**Background**

People who travel often between time zones want a dress watch that shows the time where they are and the time at home. They also want to change the local hour on landing without losing the minutes. We plan a self-winding dual-time wristwatch on a strap, 300 a year.

**Goals**
- Show local hours and minutes as a display of their own. Also show running seconds, the date, and home time over 24 hours.
- Let the wearer move the local hour by whole hours, either way, with fingers only. Minutes and home time must stand still meanwhile.
- Make the date follow local time, forward and backward.
- Wind in normal wear, and run for at least 55 hours after the watch is taken off.
- Have a red-gold colour outside.

**Constraints**
- Size: at most 52 mm along the arm, with everything that stands out of the case; at most 56 mm across the wrist, without the strap; at most 14.5 mm thick.
- Straps: it must take standard 22 mm straps on 1.8 mm spring bars. The strap supplied must fit wrists of 175 to 195 mm.
- Water: resistant to 3 bar.
- Shock: a fall of 1 m onto hardwood, on any side.
- Pull: 50 N on each half of the strap.
- Side load: 50 N across the middle of any outside control, in its normal wearing position.
- Skin: nothing that touches it may contain lead.
- Service: a watchmaker must be able to take the works out and refit them with ordinary tools, without damage to the case or dial.

**Design reasoning**

**What the brief turns into**

- Water at 3 bar presses on a 38.7 mm crystal with 0.3 MPa × π × 19.35² = 353 N. That force must reach the case without touching the dial.
- I take the 1 m fall as about 5000 g, so every loose gram pulls with 49 N.
- The hour correction must slip in exact steps of 30 degrees, between two parts that otherwise turn together.
- At 300 a year, machining from bar and plate suits most pieces. Dedicated forging dies do not pay.

**Two circles that overlap**

1. *Two axes, not one.* Five hands on one centre, at the 0.75 mm step between my hour and minute hands, would stand 1.65 mm higher than two interleaved sets. The watch would be 14.8 mm thick, over the limit. Local time therefore gets an upper axis, and seconds, date and home time a lower one, 14.9 mm away.
2. *Overlapping scales.* They are 15.9 and 23.2 mm across, 39.1 mm together, in a sight of 37 mm. Standing apart they would need a case about 2 mm wider. That is allowed, but it only saves 13 dots and the strokes at 5, 6 and 7 o'clock, where the scales cross.
3. *Home time on a disc.* A dark disc with 24 marks turns past a triangle on the date ring. It lies in the dial's opening and cannot be mistaken for a local hand.

**A bought engine under our own display**

4. *Base calibre.* Barrels, escapement and winding works are not worth developing for 300 watches. I buy a 25.6 × 3.6 mm self-winding calibre, rated for 65 hours. It has a three-position stem and arbors for minutes, seconds and correction.
5. *Display train.* Wheels of 11, 33 and 11 teeth carry the minutes to the upper axis at 1:1. The 33-tooth wheel turns once in three hours. Its 9-tooth pinion drives 36 teeth (12 hours) and 72 teeth (24 hours). Module 0.3 is coarse, but there is room for it. A bowed friction washer keeps the minute hand from falling through the backlash.

**The hour that jumps**

6. *Crown, not buttons.* Two push-buttons would add two moving seals. The crown's first pull does the job instead.
7. *Star and spring, not a friction clutch.* A clutch could stop between hours. Here a spring on the 12-hour wheel presses one nose into a 12-tooth star on the hour pipe, so each step is 30 degrees. The spring's arm is 0.2 × 0.5 mm and a third of a turn long. Its root stress is estimated at 1000 MPa, to be tested.
8. *Lost motion.* The corrector's 1 × 0.5 mm blade has 38 degrees of play in its 1.2 × 0.8 mm socket. The star can snap home ahead of the crown and need not drag it against its seal.
9. *Home time stays behind.* The 24-hour wheel is driven ahead of the spring, so the jump does not pass through it.
10. *Date.* The local wheel turns a finger once a day through 18:36 teeth. The finger pushes a 31-tooth star, and a jumper finishes the step. Finger and teeth are symmetric, so it works both ways. The star is 0.8 mm thick and the jumper 0.5, which helps to keep the nose on the teeth in a knock.

**Keeping water and knocks out**

11. *Movement in from the front.* The module plate is 38 mm across. With the same wall round it, a back opening of that size would push the case flank out by 2.8 mm a side. Instead the bezel comes off, by a 0.15 mm seam for a case knife, and the back opening stays at 32.4 mm.
12. *Load path.* The crystal sits on a shoulder in the bezel, and the bezel's skirt stands on a step of the case. The flange clears the enamel by 0.1 mm.
13. *Seals.* The polymer gaskets have 0.5 mm walls in 0.4 mm gaps. The back's O-ring is squeezed from 0.7 to 0.55 mm (21%), the crown's from 0.5 to 0.375 mm (25%).
14. *Disc.* It weighs 0.9 g and pulls with 45 N at 5000 g. Its hub therefore grips the 24-hour pipe over 1.3 mm, estimated to hold 80 N.

**Materials and making**

- *Case, bezel, back, crown, tube, buckle:* stainless 316 with 5 microns of gold. It is lead-free and holds small threads and seal seats. Round pieces are turned, and the lugs and buckle are milled. The lug roots keep a 1.1 mm radius for the cutter.
- *Tongue:* phosphor bronze, laser-cut and gilt; leaded brass is ruled out at the skin.
- *Plate and bridge:* free-cutting brass, milled, drilled and reamed, then nickel plated. Pocket corners are round.
- *Wheels:* brass, turned and hobbed. Pivoted pinions and the hour star are alloy steel, hardened and ground. Wheel and pinion are separate pieces, so that the hob can run out.
- *Springs and finger:* cut from spring-steel strip, each in one thickness.
- *Dial:* 0.6 mm copper, enamelled on both faces. Nothing may be pressed into enamel, so brazed feet slide into the plate and are locked from the side.
- *Hands:* brass strip, but spring steel for the seconds, soldered on turned brass collets, gilt.
- *Strap:* alligator hide over calf lining, cut flat, folded, glued and sewn.
- *Bought:* calibre, stem, sapphire glasses, gaskets, O-rings, friction washer, screws, steady pins, hard-drawn spring bars. The back screws' heads are plated with the case.

**Order of assembly**

1. Press the centre pinion on the calibre with the rotor off; press stud and pins into the plate; screw the two together.
2. Lay in the friction washer, wheels, date star and jumper; screw on the bridge.
3. Fit the dial and lock its feet; press on the disc, then the hands.
4. Press the tube into the case, lower the movement in from the front, and screw it down from behind. Push in the stem with its crown.
5. Press in the bezel with its crystal; close the back; fit the strap.

**Check against the brief**

| Target | Verdict |
|---|---|
| Separate local display; seconds, date, home time | Met; the scales have strokes and dots, no numerals |
| Whole-hour jump, the rest standing | Missed in part: steps are 30 degrees, but play in the train can let the minute hand move by an estimated 2 degrees. Closer pivot holes must reduce this, by an amount still to be worked out; wheels need some play, so will the buyer accept the rest? The snap is to be tested |
| Date follows both ways | Missed in part: forward met; backward it follows up to about two hours late. Turning back past 21:00, then forward to the hour, sets it right: will the buyer accept that? |
| Self-winding, 55 hours | To be tested; the calibre is rated for 65 |
| Red-gold colour | Met: plain stainless would show at the back screws, and at the tube when the crown is pulled out, so these are plated like the case (the strap hides the plain spring bars), though plating will wear sooner than solid gold |
| 52 / 56 / 14.5 mm | Met: 46.4 (47.2 with the crown pulled out) / 50.2 / 13.13 mm |
| 22 mm straps, 1.8 mm bars | Met for strap ends up to about 4.5 mm thick: lug gap 22 mm, holes 0.9 mm for the bars' tips, 2.25 mm from the bar's axis to the case |
| Wrists 175 to 195 mm | Met: the loop measures about 165 to 200 mm inside, over eight holes |
| 3 bar | To be tested |
| 1 m fall | Missed by the sum for the case screws: in a fall on the crystal the works, an estimated 45 g, pull with 2200 N on three M1.2 screws of 0.73 mm² each. That is 1000 MPa, and stainless 304 screws break at about 700. More and thicker ones are needed; then the fall is to be tested. The crystal stands 0.43 mm above the bezel and takes a flat fall. The seconds hand is cut from spring steel: in brass its tail would see an estimated 485 MPa at the hub and might bend, while in steel it sees 445, well under the yield |
| 50 N on each strap half | To be tested: each end of a lug's spring bar carries 25 N, which bends its 1 mm neck, 2.6 mm from the lug, with up to 65 N mm / 0.098 mm³ = 660 MPa. The middle of its tube sees 50 N × 22 mm / 8 = 138 N mm / 0.57 mm³ = 240 MPa. Annealed 304 yields at about 210, so pins and tubes are hard-drawn, the pins ordered to yield at 1000 or more; seams and leather holes are in doubt, and the stitches (not in the model yet) and the leather round the holes must be worked out for 50 N |
| 50 N across the crown | To be tested: 50 N × 2.3 mm on the tube's 1.01 mm³ section gives 114 MPa |
| No lead at the skin | Met by stainless 316 and 304, sapphire, Hytrel and leather; not yet shown for the tongue, as common phosphor bronze may hold up to 0.05% lead. Its strip must be ordered free of it |
| Works removable | Met in the layout: back, stem, bezel and three case screws off, then out by the front. Whether the case knife marks the plating at the seam is to be tested |

One more weak spot: with all shake and tilt taken up, or the crystal bowed by 3 bar, the hands' smallest clearance falls to an estimated 0.07 mm. Making tolerances have still to be set against this; if they use it up, the hands must be spaced wider and the crystal must sit higher.

The model that follows doesn't have the closer pivot holes, the stronger case screws, the stitches or the call for lead-free bronze yet. Its release waits for them, the open sums, the buyer's two answers and the tests above.

design.py (build123d, millimetres) builds the pieces and their assembly, and ends with product, the parts list, where each made piece names the folder of its shop programs. Its other words: bodies: what moves as one, the first standing still; joins: how the copies of a body hold; joints: a tree, each at 0 in the pose drawn; stops: copies that meet at the end of a range; couples: gears, screws, belts and cables; followers: pushed along until they touch; order: each copy with the way it comes from, and how far; show: about six seconds of the product at work; stands: false if it is held, hung or bolted down; slack: loose by nature, but captive; pushed: stays until it is moved on; bends: pressed aside as the other moves; in_place: wound, tied or threaded where it sits; yearly: how many are made in a year; spec: the ratings, loads, sizes and flows of such a product. Part 1 of 2:

FILE: design.py
"""Dual-time wristwatch. Pieces are drawn dial up: x to the crown, y to 12 o'clock, z from the outside of the back."""
from collections import namedtuple
from math import acos, atan2, cos, degrees, dist, pi, radians, sin, tan

from build123d import *


# Fits
TIGHT, PLAY = 0.01, 0.03  # a pressed shaft is over its hole, a running one under it
SHAKE, FREE = 0.03, 0.1  # end play at each shoulder, and room round a screw
BASE = (Align.CENTER, Align.CENTER, Align.MIN)

# Case
CASE_R, BEAD_R, OPENING_R, BAND_ROUND = 21.5, 21.2, 19.75, 0.75
HEIGHT = 13.13
BACK_T, BAND_Z, BAND_TOP, MIDDLE_Z, RIM_Z = 1.3, 9, 10, 10.6, 12.7  # heights of back, band, case middle and bezel
SKIRT_Z, KNIFE_GAP = 9.5, 0.15  # the bezel stands on its skirt, and is lifted by a case knife in the seam
MOUTH_W, MOUTH_H = 0.1, 0.17  # the lead-in at each gasket
FLANK_R, ROOM_R, LEDGE_R, WELL_R, LEDGE_T = 20.5, 16.2, 13.1, 19.05, 0.7
LUG_GAP, LUG_R = 22, 27.4
LUG_FLANK = [(16.6, 11.6), (14.1, 19), (13.3, 26)]
LUG_TOP = [(24.2, 7.7), (26.5, 5.8), (27.15, 4.8), (LUG_R, 3.6)]  # radius and height, falling to the wrist
LUG_ROOT = 1.1  # radius between lug and flank
EDGE = 0.3
BAR_Y, BAR_Z, BAR_HOLE = 22.75, 3.4, 0.9  # seat of a 1.8 spring bar
BACK_R, WINDOW_R, WINDOW_T, SPIGOT_H = 20.1, 13.5, 0.8, 0.7
BACK_CORD, SEAL_W, SEAL_H = 0.7, 0.95, 0.55  # the back's O-ring and its recess
CRYSTAL_Z, CRYSTAL_EDGE, CRYSTAL_ROOM, CRYSTAL_ROOM_R, BEVEL = 11.4, 1.45, 0.75, 18.7, 0.1  # hollowed over the hands
GASKET_GAP, GASKET_WALL, GASKET_FOOT, GASKET_LAP = 0.4, 0.5, 0.15, 0.4
BEZEL_GASKET_H, CRYSTAL_GASKET_H, WINDOW_GASKET_H = 0.85, 1, 0.6  # lower than their seats, for they grow as they are squeezed

# Crown, along the stem from the middle of the case
STEM_Z, STEM_D, STEM_THREAD, STEM_PITCH, STEM_END, PULL = 3.5, 1, 0.9, 0.225, 23.8, 0.8  # tap 10 stem
CROWN_X, CROWN_R, BUTTON_R = 20.7, 2.9, 1.8
FLUTE_L, CROWN_L, BUTTON_L, BUTTON_DOME, NECK_R = 2.6, 3.55, 4.2, 0.15, 2.15
FLUTES, FLUTE_R = 16, 0.5
FLUTE_PATH = (2.55, 0), (3.15, 2.2)  # radius and height of a flute's middle, at its open and its closed end
CROWN_BORE, CROWN_DEEP, CROWN_TAPPED, LEAD_IN = 2.8, 1.85, 1.3, 0.12
TUBE_D, TUBE_BORE, TUBE_IN, TUBE_OUT = 2.2, 1.1, 3.5, 2
CROWN_RING, CROWN_CORD, GROOVE_D, GROOVE_AT, GROOVE_W = 2, 0.5, 2.05, 1.05, 0.65

# Dial and hands
UPPER, LOWER = (0, 8.1), (0, -6.8)
DIAL_R, DIAL_T, DIAL_HOLE, ENAMEL = 18.8, 0.6, 2.2, 0.08  # enamelled on both faces
SIGHT_R, FLANGE_TOP_R, FLANGE_LAND = 18.5, 18.9, 0.2  # the bezel's sloping flange round the dial
UPPER_R, LOWER_R, RAIL = 7.95, 11.6, 0.6  # the two scales, each between two lines
HOUR_TICK, SECOND_TICK = (5.1, 6.8), (9.5, 10.6)
LINE, DOT, TICK = 0.1, 0.14, 0.2
RING_R, RING_BORE_R, RING_T = 9, 7.3, 0.3
RING_SEAT_R, SPIGOT_R, RING_SEAT_H = 8, 7.9, 0.5
DATE_TICK, INDEX_R = (7.8, 8.5), 0.45
DISC_R, DOME_R, DISC_T, DOME_STEP, DOME_H, DISC_TICK = 7.1, 5.75, 0.5, 0.12, 0.35, (6.1, 6.8)
HOUR_HOLE, MINUTE_HOLE, DATE_HOLE, SECOND_HOLE, DISC_HOLE = 1.3, 0.6, 1.2, 0.5, 2.1
Hand = namedtuple("Hand", "reach width hub hole thick z pipe")  # pipe: how far its collet reaches down, to a shoulder of the arbor
HOUR_HAND = Hand(4.9, 0.9, 2.1, HOUR_HOLE, 0.3, 10.35, 0.65)
MINUTE_HAND = Hand(7.1, 0.8, 1.6, MINUTE_HOLE, 0.3, 11.1, 0.3)
DATE_HAND = Hand(8.3, 0.28, 1.9, DATE_HOLE, 0.2, 10.65, 0.45)
SECOND_HAND = Hand(11.3, 0.28, 1.5, SECOND_HOLE, 0.2, 11.7, 0.65)
COLLET_NECK, COLLET_BODY, COLLET_PROUD = 0.3, 0.55, 0.05  # a collet's diameters over its hole's, and its rim's height over the hand
SHOULDER, HAND_NECK, HAND_TIP, FACET, FACET_LAND = 1.7, 0.35, 0.14, 25, 0.1
TAIL, TAIL_R, TAIL_HOLE = 7.2, 0.65, 0.7
HOUR, MINUTE, SECOND, DATE = 22, 8, 38.3, 11

# Base calibre and display works
CALIBRE_R, CALIBRE_T, ROTOR_T = 12.8, 3.6, 0.8  # 11 1/2 lignes
ARBOR_D, CENTRE_SEAT, SECONDS_ARBOR, ARBOR_Z, COLLAR_D = 1.3, 0.9, 0.6, 4.4, 2  # the seconds arbor stands clear of the date pipe
CORRECTOR_BORE, BLADE, SOCKET, SOCKET_Z = 1.5, (1, 0.5), (1.2, 0.8), 7.4  # the blade has 38 degrees of lost motion in its socket, so the hour snaps ahead of the crown
LEVER_AT, LEVER_D, STEM_NECK, STEM_START, SQUARE_L = (10.5, 0.65), 0.6, 0.6, 6, 2.6
PLATE_Z, FLOOR_Z, BRIDGE_Z, BRIDGE_TOP, PLATE_R, BRIDGE_R = 5, 5.6, 8.4, 9.4, 19, 18.8
FACE, AIR = 0.3, 0.1  # thickness of a wheel, and a gap where nothing tilts
LEVEL = [FLOOR_Z + z for z in (0.15, 0.65, 1.15, 1.75, 2.35)]  # the wheels clear each other by more than shake and tilt
MODULE, BACKLASH, PRESSURE = 0.3, 0.03, 20
CLOSE, TOPPING = 0.005, 0.03  # backlash of the minute train, and how far its pinions' tips are turned back
PIVOT, SEAT, WHEEL_SEAT, HUB = 0.85, 2.2, 1.2, 2.6  # holes for pivots and wheel seats; a shoulder
STUD, STUD_PLAY, STUD_SEAT = 1.65, 0.05, 1.6  # the tapped post that the date driver turns on; the finger's press fit closes the bore a little
WASHER_D, WASHER_T, WASHER_FREE = 2.7, 0.03, 0.3  # pressed to half its height, it brakes the minute hand with 0.2 N
SPRING_T, SPRING_R, SPRING_W, JUMPER_W, RIVET_D = 0.5, 4.7, 0.2, 0.18, 0.8  # zone spring and jumper
NOSE_AT, PAD, PAD_R = -45, (75, 145), 3.1  # one nose, on an arm of a third of a turn
JUMPER_L, JUMPER_OFF, JUMPER_PIN, FOOT_W = 11.5, 0.9, 13.5, 2.4  # set by swinging it on its pin, then screwed tight
ZONE_RAMP, DATE_RAMP, SPRING_IN, JUMPER_IN, ROOT_R = 35, 35, 0.3, 0.3, 0.6  # slopes of the noses, how far they press in, and the milled inside corners
FINGER_R, FINGER_HUB, FINGER_W, FINGER_DEEP = 2.1, 2.8, 0.3, 0.3
STAR_T, STAR_PIVOT, STAR_BORE, RELIEF_D, RELIEF_Z = 0.8, 2, 0.83, 1.2, 7.6  # too thick for the jumper to get over or under it, and bored wider from below
HOUR_JOURNAL, DATE_JOURNAL, DAY_JOURNAL, THRUST = 1.6, 1.5, 4, 7  # the holes that the three pipes run in, and the day wheel's shoulders
DISC_HUB_D, DISC_HUB_L = 3.8, 0.8  # the disc's hub reaches into the bridge, and stands on the day wheel's journal
PIN_D, PIN_L = 0.8, 2  # steady pins
FOOT_D, FOOT_L, FOOT_FLANGE, FOOT_IN, FOOT_R, FOOT_ANGLES, DIAL_SCREW_Z = 1, 3, 2, 0.2, 16.3, (45, 225), 7.2  # dial feet, which slide in and are locked from the side
Screw = namedtuple("Screw", "d pitch length head high")
SMALL, LARGE, FLAT = Screw(1.2, 0.25, 2, 1.8, 0.7), Screw(1.4, 0.3, 2.5, 2, 0.8), Screw(1, 0.25, 1.4, 2.2, 0.4)

# Strap and buckle
STRAP_W, BUCKLE_GAP, SLACK = 21.7, 18, 0.3  # its edges are cut square
HIDE_T, LINING_T, TAB = 1, 2, 6.5  # the hide folds back round the bar
DROOP, LEAD, LONG_LEAD, LOOP_R = 45, 10, 7, 21  # each half leaves its bar straight, then curves round the wrist
TAPER_Z = (1, -34)  # between these depths the strap narrows to the buckle
TAIL_TURN, TAIL_L, POINT_L = 38, 10.5, 10
HOLES, WORN_HOLE, HOLE_PITCH, HOLE_L, HOLE_W = 8, 7, 5, 3, 2  # for wrists of 165 to 200
SCALE_TURN, CREASE_W, VEIN_W, CREASE_DEEP = 30, 0.9, 0.45, 0.3  # the hide's scales
CREASE_FLAT = 2.1  # each crease runs straight across on a short flat
SHORT_VEINS, LONG_VEINS = [(-1.4, 8.6), (-7.6, 0.9)], [(6.9, -5.9), (7.6, -2.3)]  # across, in alternate rows
BUCKLE_L, BUCKLE_WIRE, BUCKLE_T, BUCKLE_EYE, BUCKLE_TILT = 14.5, 2.2, 2.6, 1.6, 28
TONGUE_T, TONGUE_W, TONGUE_EYE, TONGUE_HOLE = 1.5, 1.2, 1.7, 1.9
TONGUE_KNEE, TONGUE_BEND, TONGUE_REACH = (4.4, 0.5), 8.8, 5.7  # cranked through the hole
KEEPER_W, KEEPER_AT, KEEPER_TURN, KEEPER_GRIP = 4.5, 4.6, 24, 0.2
BAR_D, BAR_TIP, BAR_OUT, BAR_FLANGE, BAR_GO, BAR_NECK = 1.8, 0.8, 1.1, 0.4, 1.4, 1  # spring bars


def polar(r, angle, centre=(0, 0)):
    return centre[0] + r * cos(radians(angle)), centre[1] + r * sin(radians(angle))


def bearing(a, b):
    return degrees(atan2(b[1] - a[1], b[0] - a[0]))


def apex(a, ra, b, rb):
    """The point that lies ra from a and rb from b, left of the way from a to b."""
    d = dist(a, b)
    return polar(ra, bearing(a, b) + degrees(acos((ra**2 + d**2 - rb**2) / (2 * ra * d))), a)


class Gear(namedtuple("Gear", "teeth shift z0 z1 bore hubs module backlash topped", defaults=[MODULE, BACKLASH, 0])):
    """Teeth from z0 to z1, a bore, and hubs as (diameter, from, to)."""

    @property
    def tip(self):
        return self.module * (self.teeth / 2 + 1 + self.shift) - self.topped

    def half_tooth(self, r):
        a, pitch_d = radians(PRESSURE), self.module * self.teeth
        b = acos(min(1, pitch_d / 2 * cos(a) / r))
        thick = self.module * (pi / 2 + 2 * self.shift * tan(a)) - self.backlash
        return degrees(thick / pitch_d + tan(a) - a - tan(b) + b)


def span(a, b):
    return MODULE * ((a.teeth + b.teeth) / 2 + a.shift + b.shift)


def level(k):
    return LEVEL[k], LEVEL[k] + FACE


def hand_seat(hand, d, z0):
    """An arbor of diameter d up to the shoulder that stops a hand's collet, and the seat above it."""
    return [(d, z0, hand.z - hand.pipe), (hand.hole + TIGHT, z0, hand.z + hand.thick + COLLET_PROUD)]


# Display works
DIAL_Z, DISC_Z = BRIDGE_TOP + ENAMEL, BRIDGE_TOP + 2 * AIR
DIAL_TOP, DISC_SEAT = DIAL_Z + DIAL_T, DISC_Z - DISC_HUB_L
LOW, HIGH, PIVOT_END = FLOOR_Z + SHAKE, BRIDGE_Z - SHAKE, PLATE_Z + AIR
PIPE_Z, SPRING_TOP = level(0)[1] + AIR, LEVEL[2] + SPRING_T
DRIVER_FLOOR, DRIVER_SEAT, STUD_TOP = LEVEL[1] - 0.4, LEVEL[1] - 0.15, level(2)[1] + 2 * SHAKE
# 11:33:11 carries the minutes from the calibre to the upper axis, where the friction washer keeps the flanks in touch and takes up the end shake
CENTRE_PINION = Gear(11, 0.5, *level(0), CENTRE_SEAT, [(ARBOR_D + 0.3, FLOOR_Z, LEVEL[0])], backlash=CLOSE, topped=TOPPING)
MINUTE_WHEEL = Gear(33, 0, *level(0), WHEEL_SEAT, [(1.9, LEVEL[0], LEVEL[0] + WHEEL_SEAT)], backlash=CLOSE)
CANNON_PINION = Gear(11, 0.5, *level(0), 0, [(HOUR_HOLE, LEVEL[0], PIPE_Z), *hand_seat(MINUTE_HAND, PIVOT - PLAY, PIVOT_END)], backlash=CLOSE, topped=TOPPING)
# 9:36 gives twelve hours and 9:72 a day, both in home time
MINUTE_PINION = Gear(9, 0.4, LEVEL[3], HIGH, 0, [(PIVOT - PLAY, PIVOT_END, BRIDGE_TOP - 3 * AIR), (WHEEL_SEAT + TIGHT, LOW, HIGH), (1.9, LEVEL[0] + WHEEL_SEAT, HIGH)], backlash=CLOSE, topped=TOPPING)
HOME_WHEEL = Gear(36, -0.4, *level(3), HOUR_JOURNAL, [(2 * SPRING_R, SPRING_TOP, LEVEL[3]), (HUB, LEVEL[3], BRIDGE_Z)])
DAY_WHEEL = Gear(72, -0.5, *level(4), DATE_JOURNAL, [(THRUST, LEVEL[4], HIGH), (DAY_JOURNAL - PLAY, HIGH, DISC_SEAT), (DISC_HOLE + 2 * TIGHT, HIGH, DISC_Z + DISC_T)])
# The zone spring carries the star of twelve pointed teeth; the corrector makes it jump, and 18:36 turns the date finger once a local day
HOUR_PIPE = Gear(12, 0.65, LEVEL[2] - AIR, SPRING_TOP - AIR, PIVOT,
                 [(SEAT + TIGHT, PIPE_Z, LEVEL[2]), (HUB, level(1)[1], LEVEL[2]), (HOUR_JOURNAL + 0.5, LEVEL[2], SPRING_TOP),
                  *hand_seat(HOUR_HAND, HOUR_JOURNAL - PLAY, LEVEL[2])])
LOCAL_WHEEL = Gear(18, 0, *level(1), SEAT, [])
DATE_DRIVER = Gear(36, 0, *level(1), STUD, [(HUB, DRIVER_SEAT + SHAKE, LEVEL[2]), (SEAT + TIGHT, LEVEL[1], level(2)[1])])
CORRECTOR_WHEEL = Gear(18, 0, LEVEL[1] - AIR, level(1)[1] + AIR, SOCKET[1], [(HUB, LOW, HIGH), (SEAT - PLAY, PIVOT_END, BRIDGE_TOP - 3 * AIR)])
DATE_STAR = Gear(31, 0, LEVEL[2], LEVEL[2] + STAR_T, STAR_BORE,
                 [(STAR_PIVOT - PLAY, PIVOT_END, LOW), (STAR_PIVOT + 1, LOW, LEVEL[2]), (THRUST, LEVEL[2], LEVEL[4] - SHAKE),
                  (DATE_JOURNAL - PLAY, LOW, DISC_SEAT - AIR), *hand_seat(DATE_HAND, DATE_JOURNAL - 2 * PLAY, LOW)], module=0.4)
STUD_STEPS = [(STUD_SEAT + TIGHT, PLATE_Z + 0.05, DRIVER_FLOOR), (HUB, DRIVER_FLOOR, DRIVER_SEAT), (STUD - STUD_PLAY, DRIVER_SEAT, STUD_TOP)]
SPRING_PIN = (RIVET_D + TIGHT, LEVEL[2], level(3)[1])
DIAL_FOOT = [(FOOT_D - 0.05, -FOOT_L, 0), (FOOT_FLANGE, -ENAMEL, FOOT_IN)]

CENTRE = (0, 0)
MINUTE_AT = apex(CENTRE, span(CENTRE_PINION, MINUTE_WHEEL), UPPER, span(CANNON_PINION, MINUTE_WHEEL))
DRIVER_AT = apex(UPPER, span(LOCAL_WHEEL, DATE_DRIVER), LOWER, DATE_STAR.tip + FINGER_R - FINGER_DEEP)
CORRECTOR_AT = polar(span(DATE_DRIVER, CORRECTOR_WHEEL), -15, DRIVER_AT)
DAY = 360 / DATE_STAR.teeth
STAR_TURN = bearing(LOWER, DRIVER_AT)
JUMPER_TURN = STAR_TURN + 12.5 * DAY
JUMPER_X = DATE_STAR.tip + JUMPER_OFF
JUMPER_Z = LEVEL[2]
JUMPER_SCREW_AT, JUMPER_PIN_AT = [polar(d, JUMPER_TURN - 90, polar(JUMPER_X, JUMPER_TURN, LOWER)) for d in (JUMPER_L, JUMPER_PIN)]

# Holes and pockets of case, plate and bridge
BACK_SCREWS = [polar(18.6, 30 + 60 * k) for k in range(6)]
CASE_SCREWS = [polar(14.6, 30 + 120 * k) for k in range(3)]
BRIDGE_SCREWS = [polar(16.5, 90 + 120 * k) for k in range(3)]
CALIBRE_SCREWS, CALIBRE_PINS = [(8, 8), (-8, -8)], [(-8, 8), (8, -8)]
STEADY_PINS, DIAL_FEET = [polar(17, 10), polar(17, 170)], [polar(FOOT_R, a) for a in FOOT_ANGLES]
RIVETS = [polar(PAD_R + RIVET_D, a) for a in (PAD[0] + 12, PAD[1] - 12)]
CROSSINGS, CROSSING_D = [polar(6.5, 72 * k + 36) for k in range(5)], 5
POCKETS = [(JUMPER_SCREW_AT, 3.6, JUMPER_Z), (polar(3, JUMPER_TURN + 90, JUMPER_SCREW_AT), 1.8, level(1)[1]),
           (LOWER, DAY_WHEEL.tip + 0.3, level(1)[1]), (DRIVER_AT, DATE_DRIVER.tip + 0.3, DRIVER_FLOOR), (CENTRE, CENTRE_PINION.tip + 0.3, FLOOR_Z),
           (MINUTE_AT, MINUTE_WHEEL.tip + 0.3, FLOOR_Z), (UPPER, HOME_WHEEL.tip + 0.3, FLOOR_Z),
           (CORRECTOR_AT, CORRECTOR_WHEEL.tip + 0.3, FLOOR_Z), (LOWER, 3.5, FLOOR_Z), *[(p, 1.2, FLOOR_Z) for p in CALIBRE_SCREWS]]  # centre, radius, floor


def rod(d, z0, z1):
    with BuildPart() as piece:
        with Locations((0, 0, z0)):
            Cylinder(d / 2, z1 - z0, align=BASE)
    return piece.part


def ring(*section):
    with BuildPart() as piece:
        with BuildSketch(Plane.XZ):
            Polygon(*section, align=None)
        revolve(axis=Axis.Z)
    return piece.part


def stepped(steps, bore=0):
    with BuildPart() as piece:
        add([rod(*step) for step in steps])
        if bore:
            Hole(bore / 2, HEIGHT)
    return piece.part


def holes(places, d, z0, z1):
    return [Pos(p) * rod(d, z0, z1) for p in places]


# ---------------------------------------------------------------- case


def case_blank():
    """The case middle as turned, with the lugs still a flange."""
    seat_r = OPENING_R + GASKET_GAP
    with BuildPart() as blank:
        with BuildSketch(Plane.XZ):
            with BuildLine():
                Polyline(LUG_TOP[3], (LUG_R, BACK_T), (ROOM_R + SEAL_W, BACK_T), (ROOM_R + SEAL_W, BACK_T + SEAL_H), (ROOM_R, BACK_T + SEAL_H),
                         (ROOM_R, PLATE_Z - LEDGE_T), (LEDGE_R, PLATE_Z - LEDGE_T), (LEDGE_R, PLATE_Z), (WELL_R, PLATE_Z), (WELL_R, SKIRT_Z),
                         (seat_r, SKIRT_Z), (seat_r, MIDDLE_Z - MOUTH_H), (seat_r + MOUTH_W, MIDDLE_Z), (BEAD_R, MIDDLE_Z))
                RadiusArc((BEAD_R, MIDDLE_Z), (CASE_R, BAND_TOP), BAND_ROUND)
                Line((CASE_R, BAND_TOP), (CASE_R, BAND_Z))
                ThreePointArc((CASE_R, BAND_Z), *LUG_TOP[:2])
                ThreePointArc(*LUG_TOP[1:])
            make_face()
        revolve(axis=Axis.Z)
    return blank.part


def case_plan(root=LUG_ROOT):
    with BuildSketch() as plan:
        with BuildLine():
            ThreePointArc(*LUG_FLANK)
            Polyline(LUG_FLANK[2], (LUG_GAP / 2, LUG_FLANK[2][1]), (LUG_GAP / 2, LUG_FLANK[0][1]), LUG_FLANK[0])
        make_face()
        mirror(about=Plane.YZ)
        mirror(about=Plane.XZ)
        Circle(FLANK_R)
        fillet([v for v in vertices() if abs(Vector(v).length - FLANK_R) < 1e-3 and abs(v.Y) > 1], root)
    return plan.sketch


def make_case():
    with BuildPart() as case:
        add(case_blank())
        with BuildSketch():
            Circle(LUG_R + 3)
            add(case_plan(), mode=Mode.SUBTRACT)
        extrude(amount=BAND_Z, mode=Mode.SUBTRACT)
        chamfer(faces().sort_by(Axis.Z)[0].outer_wire().edges(), EDGE)
        with BuildSketch(Plane.YZ):  # spring bar holes
            with Locations((BAR_Y, BAR_Z), (-BAR_Y, BAR_Z)):
                Circle(BAR_HOLE / 2)
        extrude(amount=LUG_R, both=True, mode=Mode.SUBTRACT)
        with BuildSketch(Plane.YZ.offset(ROOM_R - 1)):  # seat of the tube
            with Locations((0, STEM_Z)):
                Circle(TUBE_D / 2)
        extrude(amount=CASE_R - ROOM_R + 1, mode=Mode.SUBTRACT)
        add(holes(BACK_SCREWS, LARGE.d, BACK_T, BACK_T + LARGE.length), mode=Mode.SUBTRACT)
        add(holes(CASE_SCREWS, SMALL.d + FREE, BACK_T, PLATE_Z), mode=Mode.SUBTRACT)
    return case.part


def make_back():
    seat_r, seat_z, top = WINDOW_R + GASKET_GAP, WINDOW_T + GASKET_FOOT, BACK_T + SPIGOT_H
    with BuildPart() as back:
        add(ring((seat_r, MOUTH_H), (seat_r + MOUTH_W, 0), (BACK_R - EDGE, 0), (BACK_R, EDGE), (BACK_R, BACK_T), (ROOM_R - PLAY, BACK_T), (ROOM_R - PLAY, top),
                 (LEDGE_R, top), (LEDGE_R, seat_z), (seat_r, seat_z)))
        add(holes(BACK_SCREWS, LARGE.d + FREE, 0, BACK_T) + holes(BACK_SCREWS, LARGE.head + FREE, 0, LARGE.high), mode=Mode.SUBTRACT)
    return back.part

def make_bezel():
    """The crystal's shoulder stands over the skirt, and the flange stays clear of the enamel."""
    bead, foot_z, seat_z, lip_z = BEAD_R - OPENING_R - EDGE, MIDDLE_Z + KNIFE_GAP, CRYSTAL_Z - GASKET_FOOT, DIAL_TOP + ENAMEL + AIR
    with BuildPart() as bezel:
        with BuildSketch(Plane.XZ):
            with BuildLine():
                Polyline((BEAD_R - bead, RIM_Z), (OPENING_R + MOUTH_W, RIM_Z), (OPENING_R, RIM_Z - MOUTH_H), (OPENING_R, seat_z), (FLANGE_TOP_R, seat_z),
                         (SIGHT_R, lip_z + FLANGE_LAND), (SIGHT_R, lip_z), (WELL_R, lip_z), (WELL_R, SKIRT_Z), (OPENING_R - MOUTH_W, SKIRT_Z),
                         (OPENING_R, SKIRT_Z + MOUTH_H), (OPENING_R, foot_z), (BEAD_R, foot_z), (BEAD_R, RIM_Z - bead))
                RadiusArc((BEAD_R - bead, RIM_Z), (BEAD_R, RIM_Z - bead), bead)
            make_face()
        revolve(axis=Axis.Z)
    return bezel.part


def make_tube():
    r, lip = CROWN_BORE / 2 - 0.05, GROOVE_AT + GROOVE_W
    return ring((TUBE_BORE / 2, -TUBE_IN), (TUBE_D / 2 - 0.05, -TUBE_IN), (TUBE_D / 2 + TIGHT, 0.2 - TUBE_IN), (TUBE_D / 2 + TIGHT, 0), (r, 0), (r, GROOVE_AT),
                (GROOVE_D / 2, GROOVE_AT), (GROOVE_D / 2, lip), (r, lip), (r, TUBE_OUT), (TUBE_BORE / 2, TUBE_OUT))


def make_crown():
    with BuildPart() as crown:
        with BuildSketch(Plane.XZ):
            with BuildLine():
                Polyline((0, BUTTON_L), (0, 0), (NECK_R, 0))
                TangentArc((CROWN_R, FLUTE_L), (NECK_R, 0), tangent=(0, -1))
                RadiusArc((CROWN_R - CROWN_L + FLUTE_L, CROWN_L), (CROWN_R, FLUTE_L), CROWN_L - FLUTE_L)
                Polyline((CROWN_R - CROWN_L + FLUTE_L, CROWN_L), (BUTTON_R, CROWN_L), (BUTTON_R, BUTTON_L - BUTTON_DOME))
                TangentArc((0, BUTTON_L), (BUTTON_R, BUTTON_L - BUTTON_DOME), tangent=(1, 0))
            make_face()
        revolve(axis=Axis.Z)
        (r0, z0), (r1, z1) = FLUTE_PATH
        with BuildPart(Plane((r1, 0, z1), x_dir=(z1 - z0, 0, r0 - r1), z_dir=(r1 - r0, 0, z1 - z0)), mode=Mode.PRIVATE) as flute:
            Cylinder(FLUTE_R, CROWN_L, align=(Align.CENTER, Align.CENTER, Align.MAX))
            Sphere(FLUTE_R, arc_size1=0, align=BASE)
        with PolarLocations(0, FLUTES, 180 / FLUTES):
            add(flute.part, mode=Mode.SUBTRACT)
        add([rod(CROWN_BORE, 0, CROWN_DEEP), rod(STEM_THREAD, 0, CROWN_DEEP + CROWN_TAPPED)], mode=Mode.SUBTRACT)
        chamfer(faces().filter_by(Plane.XY).sort_by(Axis.Z)[0].inner_wires().edges(), LEAD_IN)  # leads the O-ring in
    return crown.part


# ---------------------------------------------------------------- dial and hands


Scale = namedtuple("Scale", "centre a b angles deep")  # a stroke from a to b, or a dot, repeated about a centre


def ticks(centre, radii, angles, deep):
    return Scale(centre, (0, radii[0]), (0, radii[-1]), list(angles), deep)


def crosses_lower_scale(angle):
    r = dist(polar(UPPER_R - RAIL / 2, 90 + angle, UPPER), LOWER)
    return r < RING_R + DOT or abs(r - LOWER_R + RAIL / 2) < RAIL


DIAL_LINES = [(UPPER, UPPER_R), (UPPER, UPPER_R - RAIL), (LOWER, LOWER_R), (LOWER, LOWER_R - RAIL)]
DIAL_SCALES = [ticks(UPPER, [UPPER_R - RAIL / 2], [a for a in range(0, 360, 6) if not crosses_lower_scale(a)], DOT),
               ticks(LOWER, [LOWER_R - RAIL / 2], range(0, 360, 6), DOT),
               ticks(UPPER, HOUR_TICK, range(-120, 121, 30), TICK), ticks(LOWER, SECOND_TICK, range(0, 360, 60), TICK)]
DATE_R = sum(DATE_TICK) / 2
RING_SCALES = [ticks(CENTRE, DATE_TICK, [-DAY * k for k in range(1, 31, 2)], DOT), ticks(CENTRE, [DATE_R], [-DAY * k for k in range(2, 31, 2)], DOT),
               Scale((0, DATE_R + 0.1), polar(INDEX_R, 30), polar(INDEX_R, 150), [0, 120, 240], DOT)]
DISC_SCALES = [ticks(CENTRE, DISC_TICK, range(15, 360, 15), DOT), ticks(CENTRE, DISC_TICK, [0], TICK)]  # midnight is bolder


def engraving(scales, top):
    """The room that a pointed cutter leaves at each mark."""
    cuts = []
    for centre, a, b, angles, deep in scales:
        flank = 1.2 * deep
        with BuildPart() as cut:
            with Locations(*{(0, 0), (dist(a, b), 0)}):
                Cone(0, flank, flank, align=BASE, rotation=(0, 0, 90))
            if a != b:
                with BuildSketch(Plane.YZ):
                    Polygon((0, 0), (flank, flank), (-flank, flank), align=None)
                extrude(amount=dist(a, b))
        cuts += [Location((*centre, top - deep), angle) * Location(a, bearing(a, b)) * cut.part for angle in angles]
    return cuts


def make_dial():
    with BuildPart() as dial:
        with BuildSketch():
            Circle(DIAL_R)
            with Locations(LOWER):
                Circle(RING_SEAT_R, mode=Mode.SUBTRACT)
            with Locations(UPPER):
                Circle(DIAL_HOLE / 2, mode=Mode.SUBTRACT)
        extrude(amount=DIAL_T)
        for centre, r in DIAL_LINES:
            add(Pos(*centre, DIAL_T) * ring((r, -LINE), (r + 2 * LINE, LINE), (r - 2 * LINE, LINE)), mode=Mode.SUBTRACT)
        add(engraving(DIAL_SCALES, DIAL_T), mode=Mode.SUBTRACT)
        add(holes(DIAL_FEET, FOOT_FLANGE + 0.05, 0, FOOT_IN), mode=Mode.SUBTRACT)
    return dial.part


def make_dial_foot():
    return stepped(DIAL_FOOT)


def make_date_ring():
    with BuildPart() as date_ring:
        add(ring((RING_BORE_R, -RING_SEAT_H), (SPIGOT_R, -RING_SEAT_H), (SPIGOT_R, 0), (RING_R, 0), (RING_R, RING_T), (RING_BORE_R, RING_T)))
        for cut in engraving(RING_SCALES, RING_T):
            add(cut, mode=Mode.SUBTRACT)
    return date_ring.part


def make_disc():
    with BuildPart() as disc:
        with BuildSketch(Plane.XZ):
            with BuildLine():
                Polyline((0, DISC_T + DOME_H), (0, -DISC_HUB_L), (DISC_HUB_D / 2, -DISC_HUB_L), (DISC_HUB_D / 2, 0), (DISC_R, 0), (DISC_R, DISC_T),
                         (DOME_R, DISC_T), (DOME_R, DISC_T + DOME_STEP))
                TangentArc((0, DISC_T + DOME_H), (DOME_R, DISC_T + DOME_STEP), tangent=(1, 0))
            make_face()
        revolve(axis=Axis.Z)
        Hole(DISC_HOLE / 2)
        add(engraving(DISC_SCALES, DISC_T), mode=Mode.SUBTRACT)
    return disc.part


def lance_edges(hand):
    """The two long edges of a lance hand, with the metal on their left."""
    return [((SHOULDER, -hand.width / 2), (hand.reach, -HAND_TIP / 2)), ((hand.reach, HAND_TIP / 2), (SHOULDER, hand.width / 2))]


def lance(hand):
    right, left = lance_edges(hand)
    with BuildPart() as piece:
        with BuildSketch():
            Polygon((hand.hub / 2 - 0.1, -HAND_NECK / 2), *right, *left, (hand.hub / 2 - 0.1, HAND_NECK / 2), align=None)
            Circle(hand.hub / 2)
        extrude(amount=hand.thick)
        Hole((hand.hole + COLLET_NECK) / 2)
        for a, b in (right, left):  # polished facets
            with Locations(Location((*a, FACET_LAND), bearing(a, b)) * Rot(FACET, 0, 0) * Pos(dist(a, b) / 2, 0)):
                Box(dist(a, b) + 1, 2 * hand.width, 1, align=BASE, mode=Mode.SUBTRACT)
    return piece.part


def needle(hand, tail=0):
    with BuildPart() as piece:
        with BuildSketch():
            Polygon((0, -hand.width / 2), (hand.reach, -HAND_TIP / 2), (hand.reach, HAND_TIP / 2), (0, hand.width / 2), align=None)
            Circle(hand.hub / 2)
            if tail:  # counterweight
                Rectangle(tail, hand.width, align=(Align.MAX, Align.CENTER))
                with Locations((-tail, 0)):
                    Circle(TAIL_R)
                    Circle(TAIL_HOLE / 2, mode=Mode.SUBTRACT)
        extrude(amount=hand.thick)
        Hole((hand.hole + COLLET_NECK) / 2)
    return piece.part


def make_hour_hand():
    return lance(HOUR_HAND)


def make_minute_hand():
    return lance(MINUTE_HAND)


def make_date_hand():
    return needle(DATE_HAND)


def make_second_hand():
    return needle(SECOND_HAND, TAIL)


def collet_steps(hand):
    return [(hand.hole + COLLET_BODY, -hand.pipe, 0), (hand.hole + COLLET_NECK - PLAY, 0, hand.thick + COLLET_PROUD)]


def make_hour_collet():
    return stepped(collet_steps(HOUR_HAND), HOUR_HOLE)


def make_minute_collet():
    return stepped(collet_steps(MINUTE_HAND), MINUTE_HOLE)


def make_date_collet():
    return stepped(collet_steps(DATE_HAND), DATE_HOLE)


def make_second_collet():
    return stepped(collet_steps(SECOND_HAND), SECOND_HOLE)


# ---------------------------------------------------------------- display works

PLATE_PIVOTS = [([UPPER, MINUTE_AT], PIVOT), ([CORRECTOR_AT], SEAT), ([DRIVER_AT], STUD_SEAT), ([*DIAL_FEET, *CALIBRE_PINS], FOOT_D), ([LOWER], STAR_PIVOT), ([*STEADY_PINS, JUMPER_PIN_AT], PIN_D - TIGHT)]
PLATE_CLEAR = [([CENTRE], 4.4), (CALIBRE_SCREWS, SMALL.d + FREE)]  # the calibre lifts off with its centre pinion on
PLATE_TAPPED = [*CASE_SCREWS, *BRIDGE_SCREWS, JUMPER_SCREW_AT]
BRIDGE_PIVOTS = [([MINUTE_AT, *STEADY_PINS], PIVOT), ([UPPER], HOUR_JOURNAL), ([LOWER], DAY_JOURNAL), ([CORRECTOR_AT], SEAT)]


def make_plate():
    with BuildPart() as plate:
        add(rod(2 * PLATE_R, PLATE_Z, BRIDGE_Z))
        for centre, r, floor in POCKETS:
            add(holes([centre], 2 * r, floor, BRIDGE_Z), mode=Mode.SUBTRACT)
        for places, d in [*PLATE_PIVOTS, *PLATE_CLEAR, (PLATE_TAPPED, SMALL.d)]:
            with Locations(*places):
                Hole(d / 2)
        with Locations(*[Rot(0, 0, a) * Pos(0, 0, DIAL_SCREW_Z) * Rot(0, 90, 0) for a in FOOT_ANGLES]):
            add(rod(SMALL.d, FOOT_R, PLATE_R), mode=Mode.SUBTRACT)
    return plate.part


def make_bridge():
    with BuildPart() as bridge:
        add(rod(2 * BRIDGE_R, BRIDGE_Z, BRIDGE_TOP))
        for places, d in [*BRIDGE_PIVOTS, (DIAL_FEET, FOOT_D + 2 * FREE)]:
            with Locations(*places):
                Hole(d / 2)
        with Locations(*[(*p, BRIDGE_TOP) for p in BRIDGE_SCREWS]):
            CounterBoreHole((SMALL.d + FREE) / 2, (SMALL.head + FREE) / 2, SMALL.high)
    return bridge.part


def wheel(gear, drilled=(), drilled_d=0):
    root = gear.tip + gear.topped - 2.25 * gear.module
    start = max(root + 0.05, gear.module * gear.teeth / 2 * cos(radians(PRESSURE)))  # where the involute begins
    up, down = [[polar(r, side * gear.half_tooth(r)) for r in (start, (start + gear.tip) / 2, gear.tip)] for side in (-1, 1)]
    with BuildSketch() as tooth:
        with BuildLine():
            ThreePointArc(*up)
            Line(up[2], down[2])
            ThreePointArc(*down)
            Polyline(down[0], *[polar(root - 0.1, side * gear.half_tooth(start)) for side in (1, -1)], up[0])
        make_face()
    with BuildPart() as piece:
        with BuildSketch(Plane.XY.offset(gear.z0)):
            Circle(root)
            with PolarLocations(0, gear.teeth):
                add(tooth.sketch)
        extrude(amount=gear.z1 - gear.z0)
        for hub in gear.hubs:
            add(rod(*hub))
        if gear.bore:
            add(rod(gear.bore, 0, HEIGHT), mode=Mode.SUBTRACT)
        for place in drilled:
            add(holes([place], drilled_d, 0, HEIGHT), mode=Mode.SUBTRACT)
    return piece.part


def make_centre_pinion():
    return wheel(CENTRE_PINION)


def make_minute_wheel():
    return wheel(MINUTE_WHEEL)


def make_minute_pinion():
    return wheel(MINUTE_PINION)


def make_cannon_pinion():
    return wheel(CANNON_PINION)


def make_hour_pipe():
    return wheel(HOUR_PIPE)


def make_local_wheel():
    return wheel(LOCAL_WHEEL)


def make_home_wheel():
    return wheel(HOME_WHEEL, RIVETS, RIVET_D)


def make_day_wheel():
    return wheel(DAY_WHEEL, CROSSINGS, CROSSING_D)


def make_date_driver():
    return wheel(DATE_DRIVER)


def make_corrector_wheel():
    with BuildPart() as corrector:
        add(wheel(CORRECTOR_WHEEL))
        add(rod(CORRECTOR_BORE, 0, SOCKET_Z), mode=Mode.SUBTRACT)
        Box(*SOCKET, HEIGHT, align=BASE, mode=Mode.SUBTRACT)
    return corrector.part


def make_date_star():
    with BuildPart() as star:
        add(wheel(DATE_STAR))
        add(rod(RELIEF_D, 0, RELIEF_Z), mode=Mode.SUBTRACT)
    return star.part


def nose(star, back, preload, ramp):
    """A roof that presses between two teeth of a star on the x axis, and reaches out to x = back."""
    x, y = polar(star.tip, 180 / star.teeth - star.half_tooth(star.tip))
    ridge, half = x - y * tan(radians(ramp)) - preload, y + 0.25
    eave = ridge + half * tan(radians(ramp))
    return [(ridge, 0), (eave, -half), (back, -half), (back, half), (eave, half)]


def corners_at(r):
    """The corners of the sketch in hand that lie on a circle about its origin."""
    return [v for v in vertices() if abs(Vector(v).length - r) < 1e-4 and abs(v.Y) > 1e-4]


def sector(inner, outer, a, b):
    with BuildSketch() as plan:
        with BuildLine():
            CenterArc((0, 0), outer, a, b - a)
            Polyline(polar(outer, a), (0, 0), polar(outer, b))
        make_face()
        Circle(inner, mode=Mode.SUBTRACT)
    return plan.sketch


def make_zone_spring():
    outer, inner = SPRING_R + SPRING_W / 2, SPRING_R - SPRING_W / 2
    with BuildPart() as spring:
        with BuildSketch():
            with Locations(Rot(0, 0, NOSE_AT)):
                Polygon(*nose(HOUR_PIPE, outer + 1, SPRING_IN, ZONE_RAMP), align=None)
            Circle(outer, mode=Mode.INTERSECT)
            add([sector(inner, outer, NOSE_AT, PAD[0]), sector(PAD_R, outer, *PAD)])
            fillet(corners_at(inner), ROOT_R)
            with Locations(*RIVETS):
                Circle(RIVET_D / 2, mode=Mode.SUBTRACT)
        extrude(amount=SPRING_T)
    return spring.part


def make_spring_pin():
    return rod(*SPRING_PIN)


def make_jumper():
    with BuildPart() as jumper:
        with BuildSketch():
            Polygon(*nose(DATE_STAR, JUMPER_X + JUMPER_W / 2, JUMPER_IN, DATE_RAMP), align=None)
            with Locations((JUMPER_X, 0)):
                Rectangle(JUMPER_W, JUMPER_L, align=(Align.CENTER, Align.MAX))
            with Locations((JUMPER_X, -(JUMPER_L + JUMPER_PIN) / 2)):
                SlotCenterToCenter(JUMPER_PIN - JUMPER_L, FOOT_W, rotation=90)
            fillet([v for v in vertices() if abs(v.X - JUMPER_X) < JUMPER_W and -JUMPER_L < v.Y < 0 and (v.X < JUMPER_X or v.Y < -JUMPER_L / 2)], ROOT_R)
            for y, d in (JUMPER_L, SMALL.d + FREE), (JUMPER_PIN, PIVOT):
                with Locations((JUMPER_X, -y)):
                    Circle(d / 2, mode=Mode.SUBTRACT)
        extrude(amount=SPRING_T)
    return jumper.part


def make_finger():
    with BuildPart() as finger:
        with BuildSketch():
            Circle(FINGER_HUB / 2)
            with Locations((FINGER_R / 2, 0)):
                SlotOverall(FINGER_R, FINGER_W)
            fillet(corners_at(FINGER_HUB / 2), ROOT_R)
            Circle(SEAT / 2, mode=Mode.SUBTRACT)
        extrude(amount=FACE)
    return finger.part


def make_stud():
    return stepped(STUD_STEPS, FLAT.d)

# ---------------------------------------------------------------- strap and buckle
# A strap is drawn from the side: x away from the case, y to the dial, z across. Its run is a list of lengths and (radius, degrees).

FOLD_R = (LINING_T + HIDE_T) / 2  # also from the middle of the lining to the middle of the hide
OVER = LINING_T + HIDE_T + 0.02  # the tail lies so far outside the short strap
START = Location((BAR_Y, BAR_Z), -DROOP)


def frame(run, start=START):
    """The end of a run, with x along it and y outward."""
    for move in run:
        start *= Pos(0, -move[0]) * Rot(0, 0, -move[1]) * Pos(0, move[0]) if isinstance(move, tuple) else Pos(move, 0)
    return start


def length(run):
    return sum(radians(m[1]) * m[0] if isinstance(m, tuple) else m for m in run)


def stretch(run, a, b):
    """What lies between two lengths along a run."""
    parts = [(m, min(b, length(run[:k + 1])) - max(a, length(run[:k]))) for k, m in enumerate(run)]
    return [(m[0], degrees(part / m[0])) if isinstance(m, tuple) else part for m, part in parts if part > 0]


def outside(run):
    return [(m[0] + FOLD_R, m[1]) if isinstance(m, tuple) else m for m in run]


ROW, LAST_ROW = (LOOP_R, SCALE_TURN), (LOOP_R, 180 - DROOP - 3 * SCALE_TURN)
ROUND_WRIST = [LEAD, *[ROW, CREASE_FLAT] * 3, LAST_ROW]
LONG_FLAT = CREASE_FLAT + (OVER + (LEAD - LONG_LEAD) * sin(radians(DROOP))) / 2 / sin(radians(DROOP + SCALE_TURN))
UNDER_WRIST = [LONG_LEAD, *[ROW, LONG_FLAT] * 2, ROW, CREASE_FLAT, LAST_ROW]
ABOVE, BELOW = frame(ROUND_WRIST).position.X, frame(UNDER_WRIST).position.X  # the straight behind the wrist, from its middle
SHORT_RUN = [*ROUND_WRIST, ABOVE - TONGUE_REACH]
LONG_RUN = [*UNDER_WRIST, BELOW + ABOVE, (LOOP_R + OVER, TAIL_TURN), TAIL_L]
FOLD = [TAB, (FOLD_R, 180)]
Strip = namedtuple("Strip", "start run thick")
HIDE_START, LINING_START = START * Location((TAB, -FOLD_R), 180), START * Pos(LINING_T / 2, 0)
SHORT_HIDE = Strip(HIDE_START, FOLD + outside(SHORT_RUN) + FOLD[::-1], HIDE_T)
LONG_HIDE = Strip(HIDE_START, FOLD + outside(LONG_RUN), HIDE_T)
SHORT_LINING = Strip(LINING_START, stretch(SHORT_RUN, LINING_T / 2, length(SHORT_RUN) - LINING_T / 2), LINING_T)
LONG_LINING = Strip(LINING_START, stretch(LONG_RUN, LINING_T / 2, length(LONG_RUN)), LINING_T)
NARROW = BUCKLE_GAP - SLACK
NOTCH_L, NOTCH_W = TONGUE_EYE + 0.5, TONGUE_T + SLACK  # room for the tongue
HOLE_RUNS = [stretch(LONG_RUN, 0, length(UNDER_WRIST) + BELOW + HOLE_PITCH * (k + 1 - WORN_HOLE)) for k in range(HOLES)]  # from the bar to each hole


def band(start, run, thick, wide, shift=(0, 0)):
    with BuildPart() as piece:
        for move in run:
            with BuildSketch(Plane(start * Plane.YZ.location)):
                with Locations(shift):
                    Rectangle(thick, wide)
            if isinstance(move, tuple):
                revolve(axis=Axis((start * Pos(0, -move[0])).position, (0, 0, -1)), revolution_arc=move[1])
            else:
                extrude(amount=move)
            start = frame([move], start)
    return piece.part


def creases(strip, veins, rows):
    """The creases between scales, each as (from, to, place across, width)."""
    ends = [length(strip.run[:len(FOLD) + 2 * k + 1]) - CREASE_FLAT / 2 for k in range(rows)]
    starts = [length(FOLD) - HIDE_T, *ends]
    return ([(s - CREASE_W / 2, s + CREASE_W / 2, 0, STRAP_W + 1) for s in ends]
            + [(starts[k], s, x, VEIN_W) for k, s in enumerate(ends[:4]) for x in veins[k % 2] if k < 2 or abs(x) < NARROW / 2 - 1])


SHORT_CREASES, LONG_CREASES = creases(SHORT_HIDE, SHORT_VEINS, 4), creases(LONG_HIDE, LONG_VEINS, 5)


def creased(part, strip, grooves):
    with BuildPart() as piece:
        add(part)
        for a, b, x, wide in grooves:
            add(band(frame(stretch(strip.run, 0, a), strip.start), stretch(strip.run, a, b), 2 * CREASE_DEEP, wide, (HIDE_T / 2, x)), mode=Mode.SUBTRACT)
    return piece.part


def tapered(strip):
    with BuildPart() as piece:
        add(band(*strip, STRAP_W + 1))
        with BuildSketch(Plane.YZ):
            side = [(-60, NARROW / 2), (TAPER_Z[1], NARROW / 2), (TAPER_Z[0], STRAP_W / 2), (10, STRAP_W / 2)]
            Polygon(*[(y, -z) for y, z in side], *side[::-1], align=None)
        extrude(amount=60, both=True, mode=Mode.INTERSECT)
    return piece.part


def point_plan():
    """The pointed end of the long strap, with its tip at the origin."""
    with BuildSketch() as plan:
        with BuildLine():
            TangentArc((-POINT_L, NARROW / 2), (0, 0), tangent=(1, 0))
            TangentArc((-POINT_L, -NARROW / 2), (0, 0), tangent=(1, 0))
            Line((-POINT_L, NARROW / 2), (-POINT_L, -NARROW / 2))
        make_face()
    return plan.sketch


def long_strip(strip):
    with BuildPart() as piece:
        add(tapered(strip))
        with BuildSketch(Plane(frame(LONG_RUN) * Rot(90, 0, 0))):
            Rectangle(2 * POINT_L, STRAP_W)
            add(point_plan(), mode=Mode.SUBTRACT)
        extrude(amount=OVER, both=True, mode=Mode.SUBTRACT)
        with BuildSketch(*[Plane(frame(run) * Rot(90, 0, 0)) for run in HOLE_RUNS]):
            SlotOverall(HOLE_L, HOLE_W)
        extrude(amount=OVER, both=True, mode=Mode.SUBTRACT)
    return piece.part


def short_strip(strip):
    with BuildPart() as piece:
        add(tapered(strip))
        with Locations(frame(SHORT_RUN)):
            Box(2 * NOTCH_L, 2 * OVER, NOTCH_W, mode=Mode.SUBTRACT)
    return piece.part


def make_short_hide():
    return creased(short_strip(SHORT_HIDE), SHORT_HIDE, SHORT_CREASES)


def make_long_hide():
    return creased(long_strip(LONG_HIDE), LONG_HIDE, LONG_CREASES)


def make_short_lining():
    return short_strip(SHORT_LINING)


def make_long_lining():
    return long_strip(LONG_LINING)


def keeper_strip(high):
    """A loop round both straps, with its seam toward the wrist."""
    corner, side, half = (1.5 * HIDE_T, 90), high - 2 * HIDE_T, (NARROW - AIR) / 2
    return Strip(Location((-AIR / 2, -(high + HIDE_T) / 2), 180), [half, corner, side, corner, NARROW, corner, side, corner, half], HIDE_T)


FIXED_KEEPER, FREE_KEEPER = keeper_strip(2 * OVER + HIDE_T), keeper_strip(2 * OVER - KEEPER_GRIP)


def make_fixed_keeper():
    return band(*FIXED_KEEPER, KEEPER_W)


def make_free_keeper():
    return band(*FREE_KEEPER, KEEPER_W)


def buckle_plan(root=LUG_ROOT):
    with BuildSketch() as plan:
        with Locations((-BUCKLE_EYE, 0)):
            Rectangle(BUCKLE_L + BUCKLE_EYE + BUCKLE_WIRE / 2, BUCKLE_GAP + 2 * BUCKLE_WIRE, align=(Align.MIN, Align.CENTER))
        fillet(vertices().group_by(Axis.X)[-1], BUCKLE_WIRE + LUG_ROOT)
        with Locations((BUCKLE_L - BUCKLE_WIRE / 2, 0)):
            RectangleRounded(2 * BUCKLE_L, BUCKLE_GAP, root, align=(Align.MAX, Align.CENTER), mode=Mode.SUBTRACT)
        fillet(vertices().group_by(Axis.X)[0], BUCKLE_WIRE / 3)
    return plan.sketch


def make_buckle():
    with BuildPart() as buckle:
        extrude(buckle_plan(), amount=BUCKLE_T / 2, both=True)
        chamfer(faces().filter_by(Plane.XY).edges(), EDGE)
        with Locations(Rot(90, 0, 0)):
            Hole(BAR_HOLE / 2)
    return buckle.part


def make_tongue():
    on_bar = [(Rot(0, 0, BUCKLE_TILT) * Pos(x, (BUCKLE_T + TONGUE_W) / 2)).position for x in (TONGUE_BEND, BUCKLE_L + BUCKLE_WIRE / 4)]
    with BuildPart() as tongue:
        with BuildSketch():
            with BuildLine():
                FilletPolyline((0, 0), TONGUE_KNEE, *on_bar, radius=TONGUE_T)
                offset(amount=TONGUE_W / 2)
            make_face()
            Circle(TONGUE_EYE)
            Circle(TONGUE_HOLE / 2, mode=Mode.SUBTRACT)
        extrude(amount=TONGUE_T)
    return tongue.part


# ---------------------------------------------------------------- bought


def make_crystal():
    r = OPENING_R - GASKET_GAP
    with BuildPart() as crystal:
        with BuildSketch(Plane.XZ):
            with BuildLine():
                Polyline((0, HEIGHT - CRYSTAL_Z), (0, CRYSTAL_ROOM), (CRYSTAL_ROOM_R, CRYSTAL_ROOM), (CRYSTAL_ROOM_R, 0), (r - BEVEL, 0), (r, BEVEL), (r, CRYSTAL_EDGE))
                TangentArc((0, HEIGHT - CRYSTAL_Z), (r, CRYSTAL_EDGE), tangent=(1, 0))
            make_face()
        revolve(axis=Axis.Z)
    return crystal.part


def make_window():
    with BuildPart() as window:
        Cylinder(WINDOW_R, WINDOW_T, align=BASE)
        chamfer(edges().group_by(Axis.Z)[-1], BEVEL)
    return window.part


def make_gasket(glass_r, high):
    """An L-ring, its foot under the glass."""
    inner, outer = [glass_r + (GASKET_GAP + side * GASKET_WALL) / 2 for side in (-1, 1)]
    return ring((glass_r - GASKET_LAP, -GASKET_FOOT), (outer, -GASKET_FOOT), (outer, high), (inner, high), (inner, 0), (glass_r - GASKET_LAP, 0))


def make_bezel_gasket():
    inner, outer = [OPENING_R + (GASKET_GAP + side * GASKET_WALL) / 2 for side in (-1, 1)]
    return ring((inner, SKIRT_Z), (outer, SKIRT_Z), (outer, SKIRT_Z + BEZEL_GASKET_H), (inner, SKIRT_Z + BEZEL_GASKET_H))


def make_friction_washer():
    """Bowed, at its free height: its middle lies on the plate and its edges press on the pinion."""
    bow = WASHER_D**2 / 8 / (WASHER_FREE - WASHER_T)
    with BuildPart() as washer:
        with Locations((0, 0, bow)):
            Cylinder(bow, 2 * WASHER_D, rotation=(90, 90, 0))
            Cylinder(bow - WASHER_T, 2 * WASHER_D, rotation=(90, 90, 0), mode=Mode.SUBTRACT)
        Cylinder(WASHER_D / 2, bow, mode=Mode.INTERSECT)
        Hole((PIVOT + 0.05) / 2)
    return washer.part


def make_o_ring(bore, cord):
    with BuildPart() as o_ring:
        Torus((bore + cord) / 2, cord / 2)
    return o_ring.part


def make_screw(size):
    with BuildPart() as screw:
        Cylinder(size.head / 2, size.high, align=BASE)
        fillet(edges().group_by(Axis.Z)[-1], size.high * 0.35)
        with Locations((0, 0, size.high)):
            Box(2 * size.head, size.d / 4, size.high, mode=Mode.SUBTRACT)
        add(rod(size.d, -size.length, 0))
        chamfer(edges().group_by(Axis.Z)[0], size.pitch * 0.6)
    return screw.part


def make_dial_screw():
    with BuildPart() as screw:
        add(rod(SMALL.d, 0, SMALL.length))
        chamfer(edges().group_by(Axis.Z)[0], SMALL.d / 3)
        with Locations((0, 0, SMALL.length)):
            Box(2 * SMALL.d, SMALL.d / 5, SMALL.high, mode=Mode.SUBTRACT)
    return screw.part


def make_steady_pin():
    with BuildPart() as pin:
        Cylinder(PIN_D / 2, PIN_L, align=BASE)
        chamfer(edges().filter_by(GeomType.CIRCLE), PIN_D / 10)
    return pin.part


def make_bar_tube(gap):
    end = gap / 2 - 3 * BAR_FLANGE - BAR_GO
    with BuildPart() as tube:
        Cylinder(BAR_D / 2, 2 * end, rotation=(0, 90, 0))
        fillet(edges().filter_by(GeomType.CIRCLE), 0.12)
        with Locations((end - 2.1, 0), (2.1 - end, 0)):
            Cylinder(BAR_NECK / 2 + 0.02, 4.2, rotation=(0, 90, 0), mode=Mode.SUBTRACT)
    return tube.part


def make_bar_pin(gap, side):
    with BuildPart() as pin:  # from the lug inwards: tip, two flanges, neck
        for start, long, d in (-BAR_OUT, BAR_OUT, BAR_TIP), (0, BAR_FLANGE, BAR_D), (2 * BAR_FLANGE, BAR_FLANGE, BAR_D), (0, 3 * BAR_FLANGE + BAR_GO + 2.5, BAR_NECK):
            with Locations((side * (gap / 2 - start - long / 2), 0)):
                Cylinder(d / 2, long, rotation=(0, 90, 0))
        chamfer(edges().filter_by(GeomType.CIRCLE).sort_by(Axis.X)[-1 if side > 0 else 0], 0.15)
    return pin.part


CALIBRE_Z = PLATE_Z - CALIBRE_T
ARBORS = [(CENTRE, ARBOR_D), (CORRECTOR_AT, ARBOR_D), (LOWER, SECONDS_ARBOR)]
ARBOR_COLLAR = (COLLAR_D, ARBOR_Z - FACE, ARBOR_Z)


def make_calibre():
    with BuildPart() as calibre:
        add([rod(2 * CALIBRE_R, CALIBRE_Z + ROTOR_T + AIR, PLATE_Z), rod(4, CALIBRE_Z, PLATE_Z), *holes(CALIBRE_PINS, FOOT_D - PLAY, PLATE_Z, FLOOR_Z - AIR)])
        for place, d in ARBORS:
            add(holes([place], d + PLAY, ARBOR_Z, PLATE_Z) + holes([place], COLLAR_D + AIR, ARBOR_Z - FACE - SHAKE, ARBOR_Z + SHAKE), mode=Mode.SUBTRACT)
        add(holes(CALIBRE_SCREWS, SMALL.d, PLATE_Z - SMALL.length, PLATE_Z), mode=Mode.SUBTRACT)
        add(Pos(0, 0, STEM_Z) * Rot(0, 90, 0) * rod(STEM_D + 0.05, STEM_START - AIR, CALIBRE_R), mode=Mode.SUBTRACT)
        add(holes([LEVER_AT], LEVER_D + PLAY, CALIBRE_Z, PLATE_Z), mode=Mode.SUBTRACT)
    return calibre.part


def make_rotor():
    with BuildPart() as rotor:
        with BuildSketch():
            Circle(CALIBRE_R - 0.2)
            split(bisect_by=Plane.XZ)
            Circle(3.5)
            Circle(2 + PLAY, mode=Mode.SUBTRACT)
        extrude(amount=ROTOR_T)
    return rotor.part


def make_centre_arbor():
    return stepped([ARBOR_COLLAR, (ARBOR_D, ARBOR_Z, FLOOR_Z), (CENTRE_SEAT + TIGHT, ARBOR_Z, CENTRE_PINION.z1)])


def make_corrector_arbor():
    with BuildPart() as arbor:
        add(stepped([ARBOR_COLLAR, (ARBOR_D, ARBOR_Z, SOCKET_Z - 3 * AIR)]))
        with Locations((0, 0, ARBOR_Z)):
            Box(*BLADE, HIGH - AIR - ARBOR_Z, align=BASE)
    return arbor.part
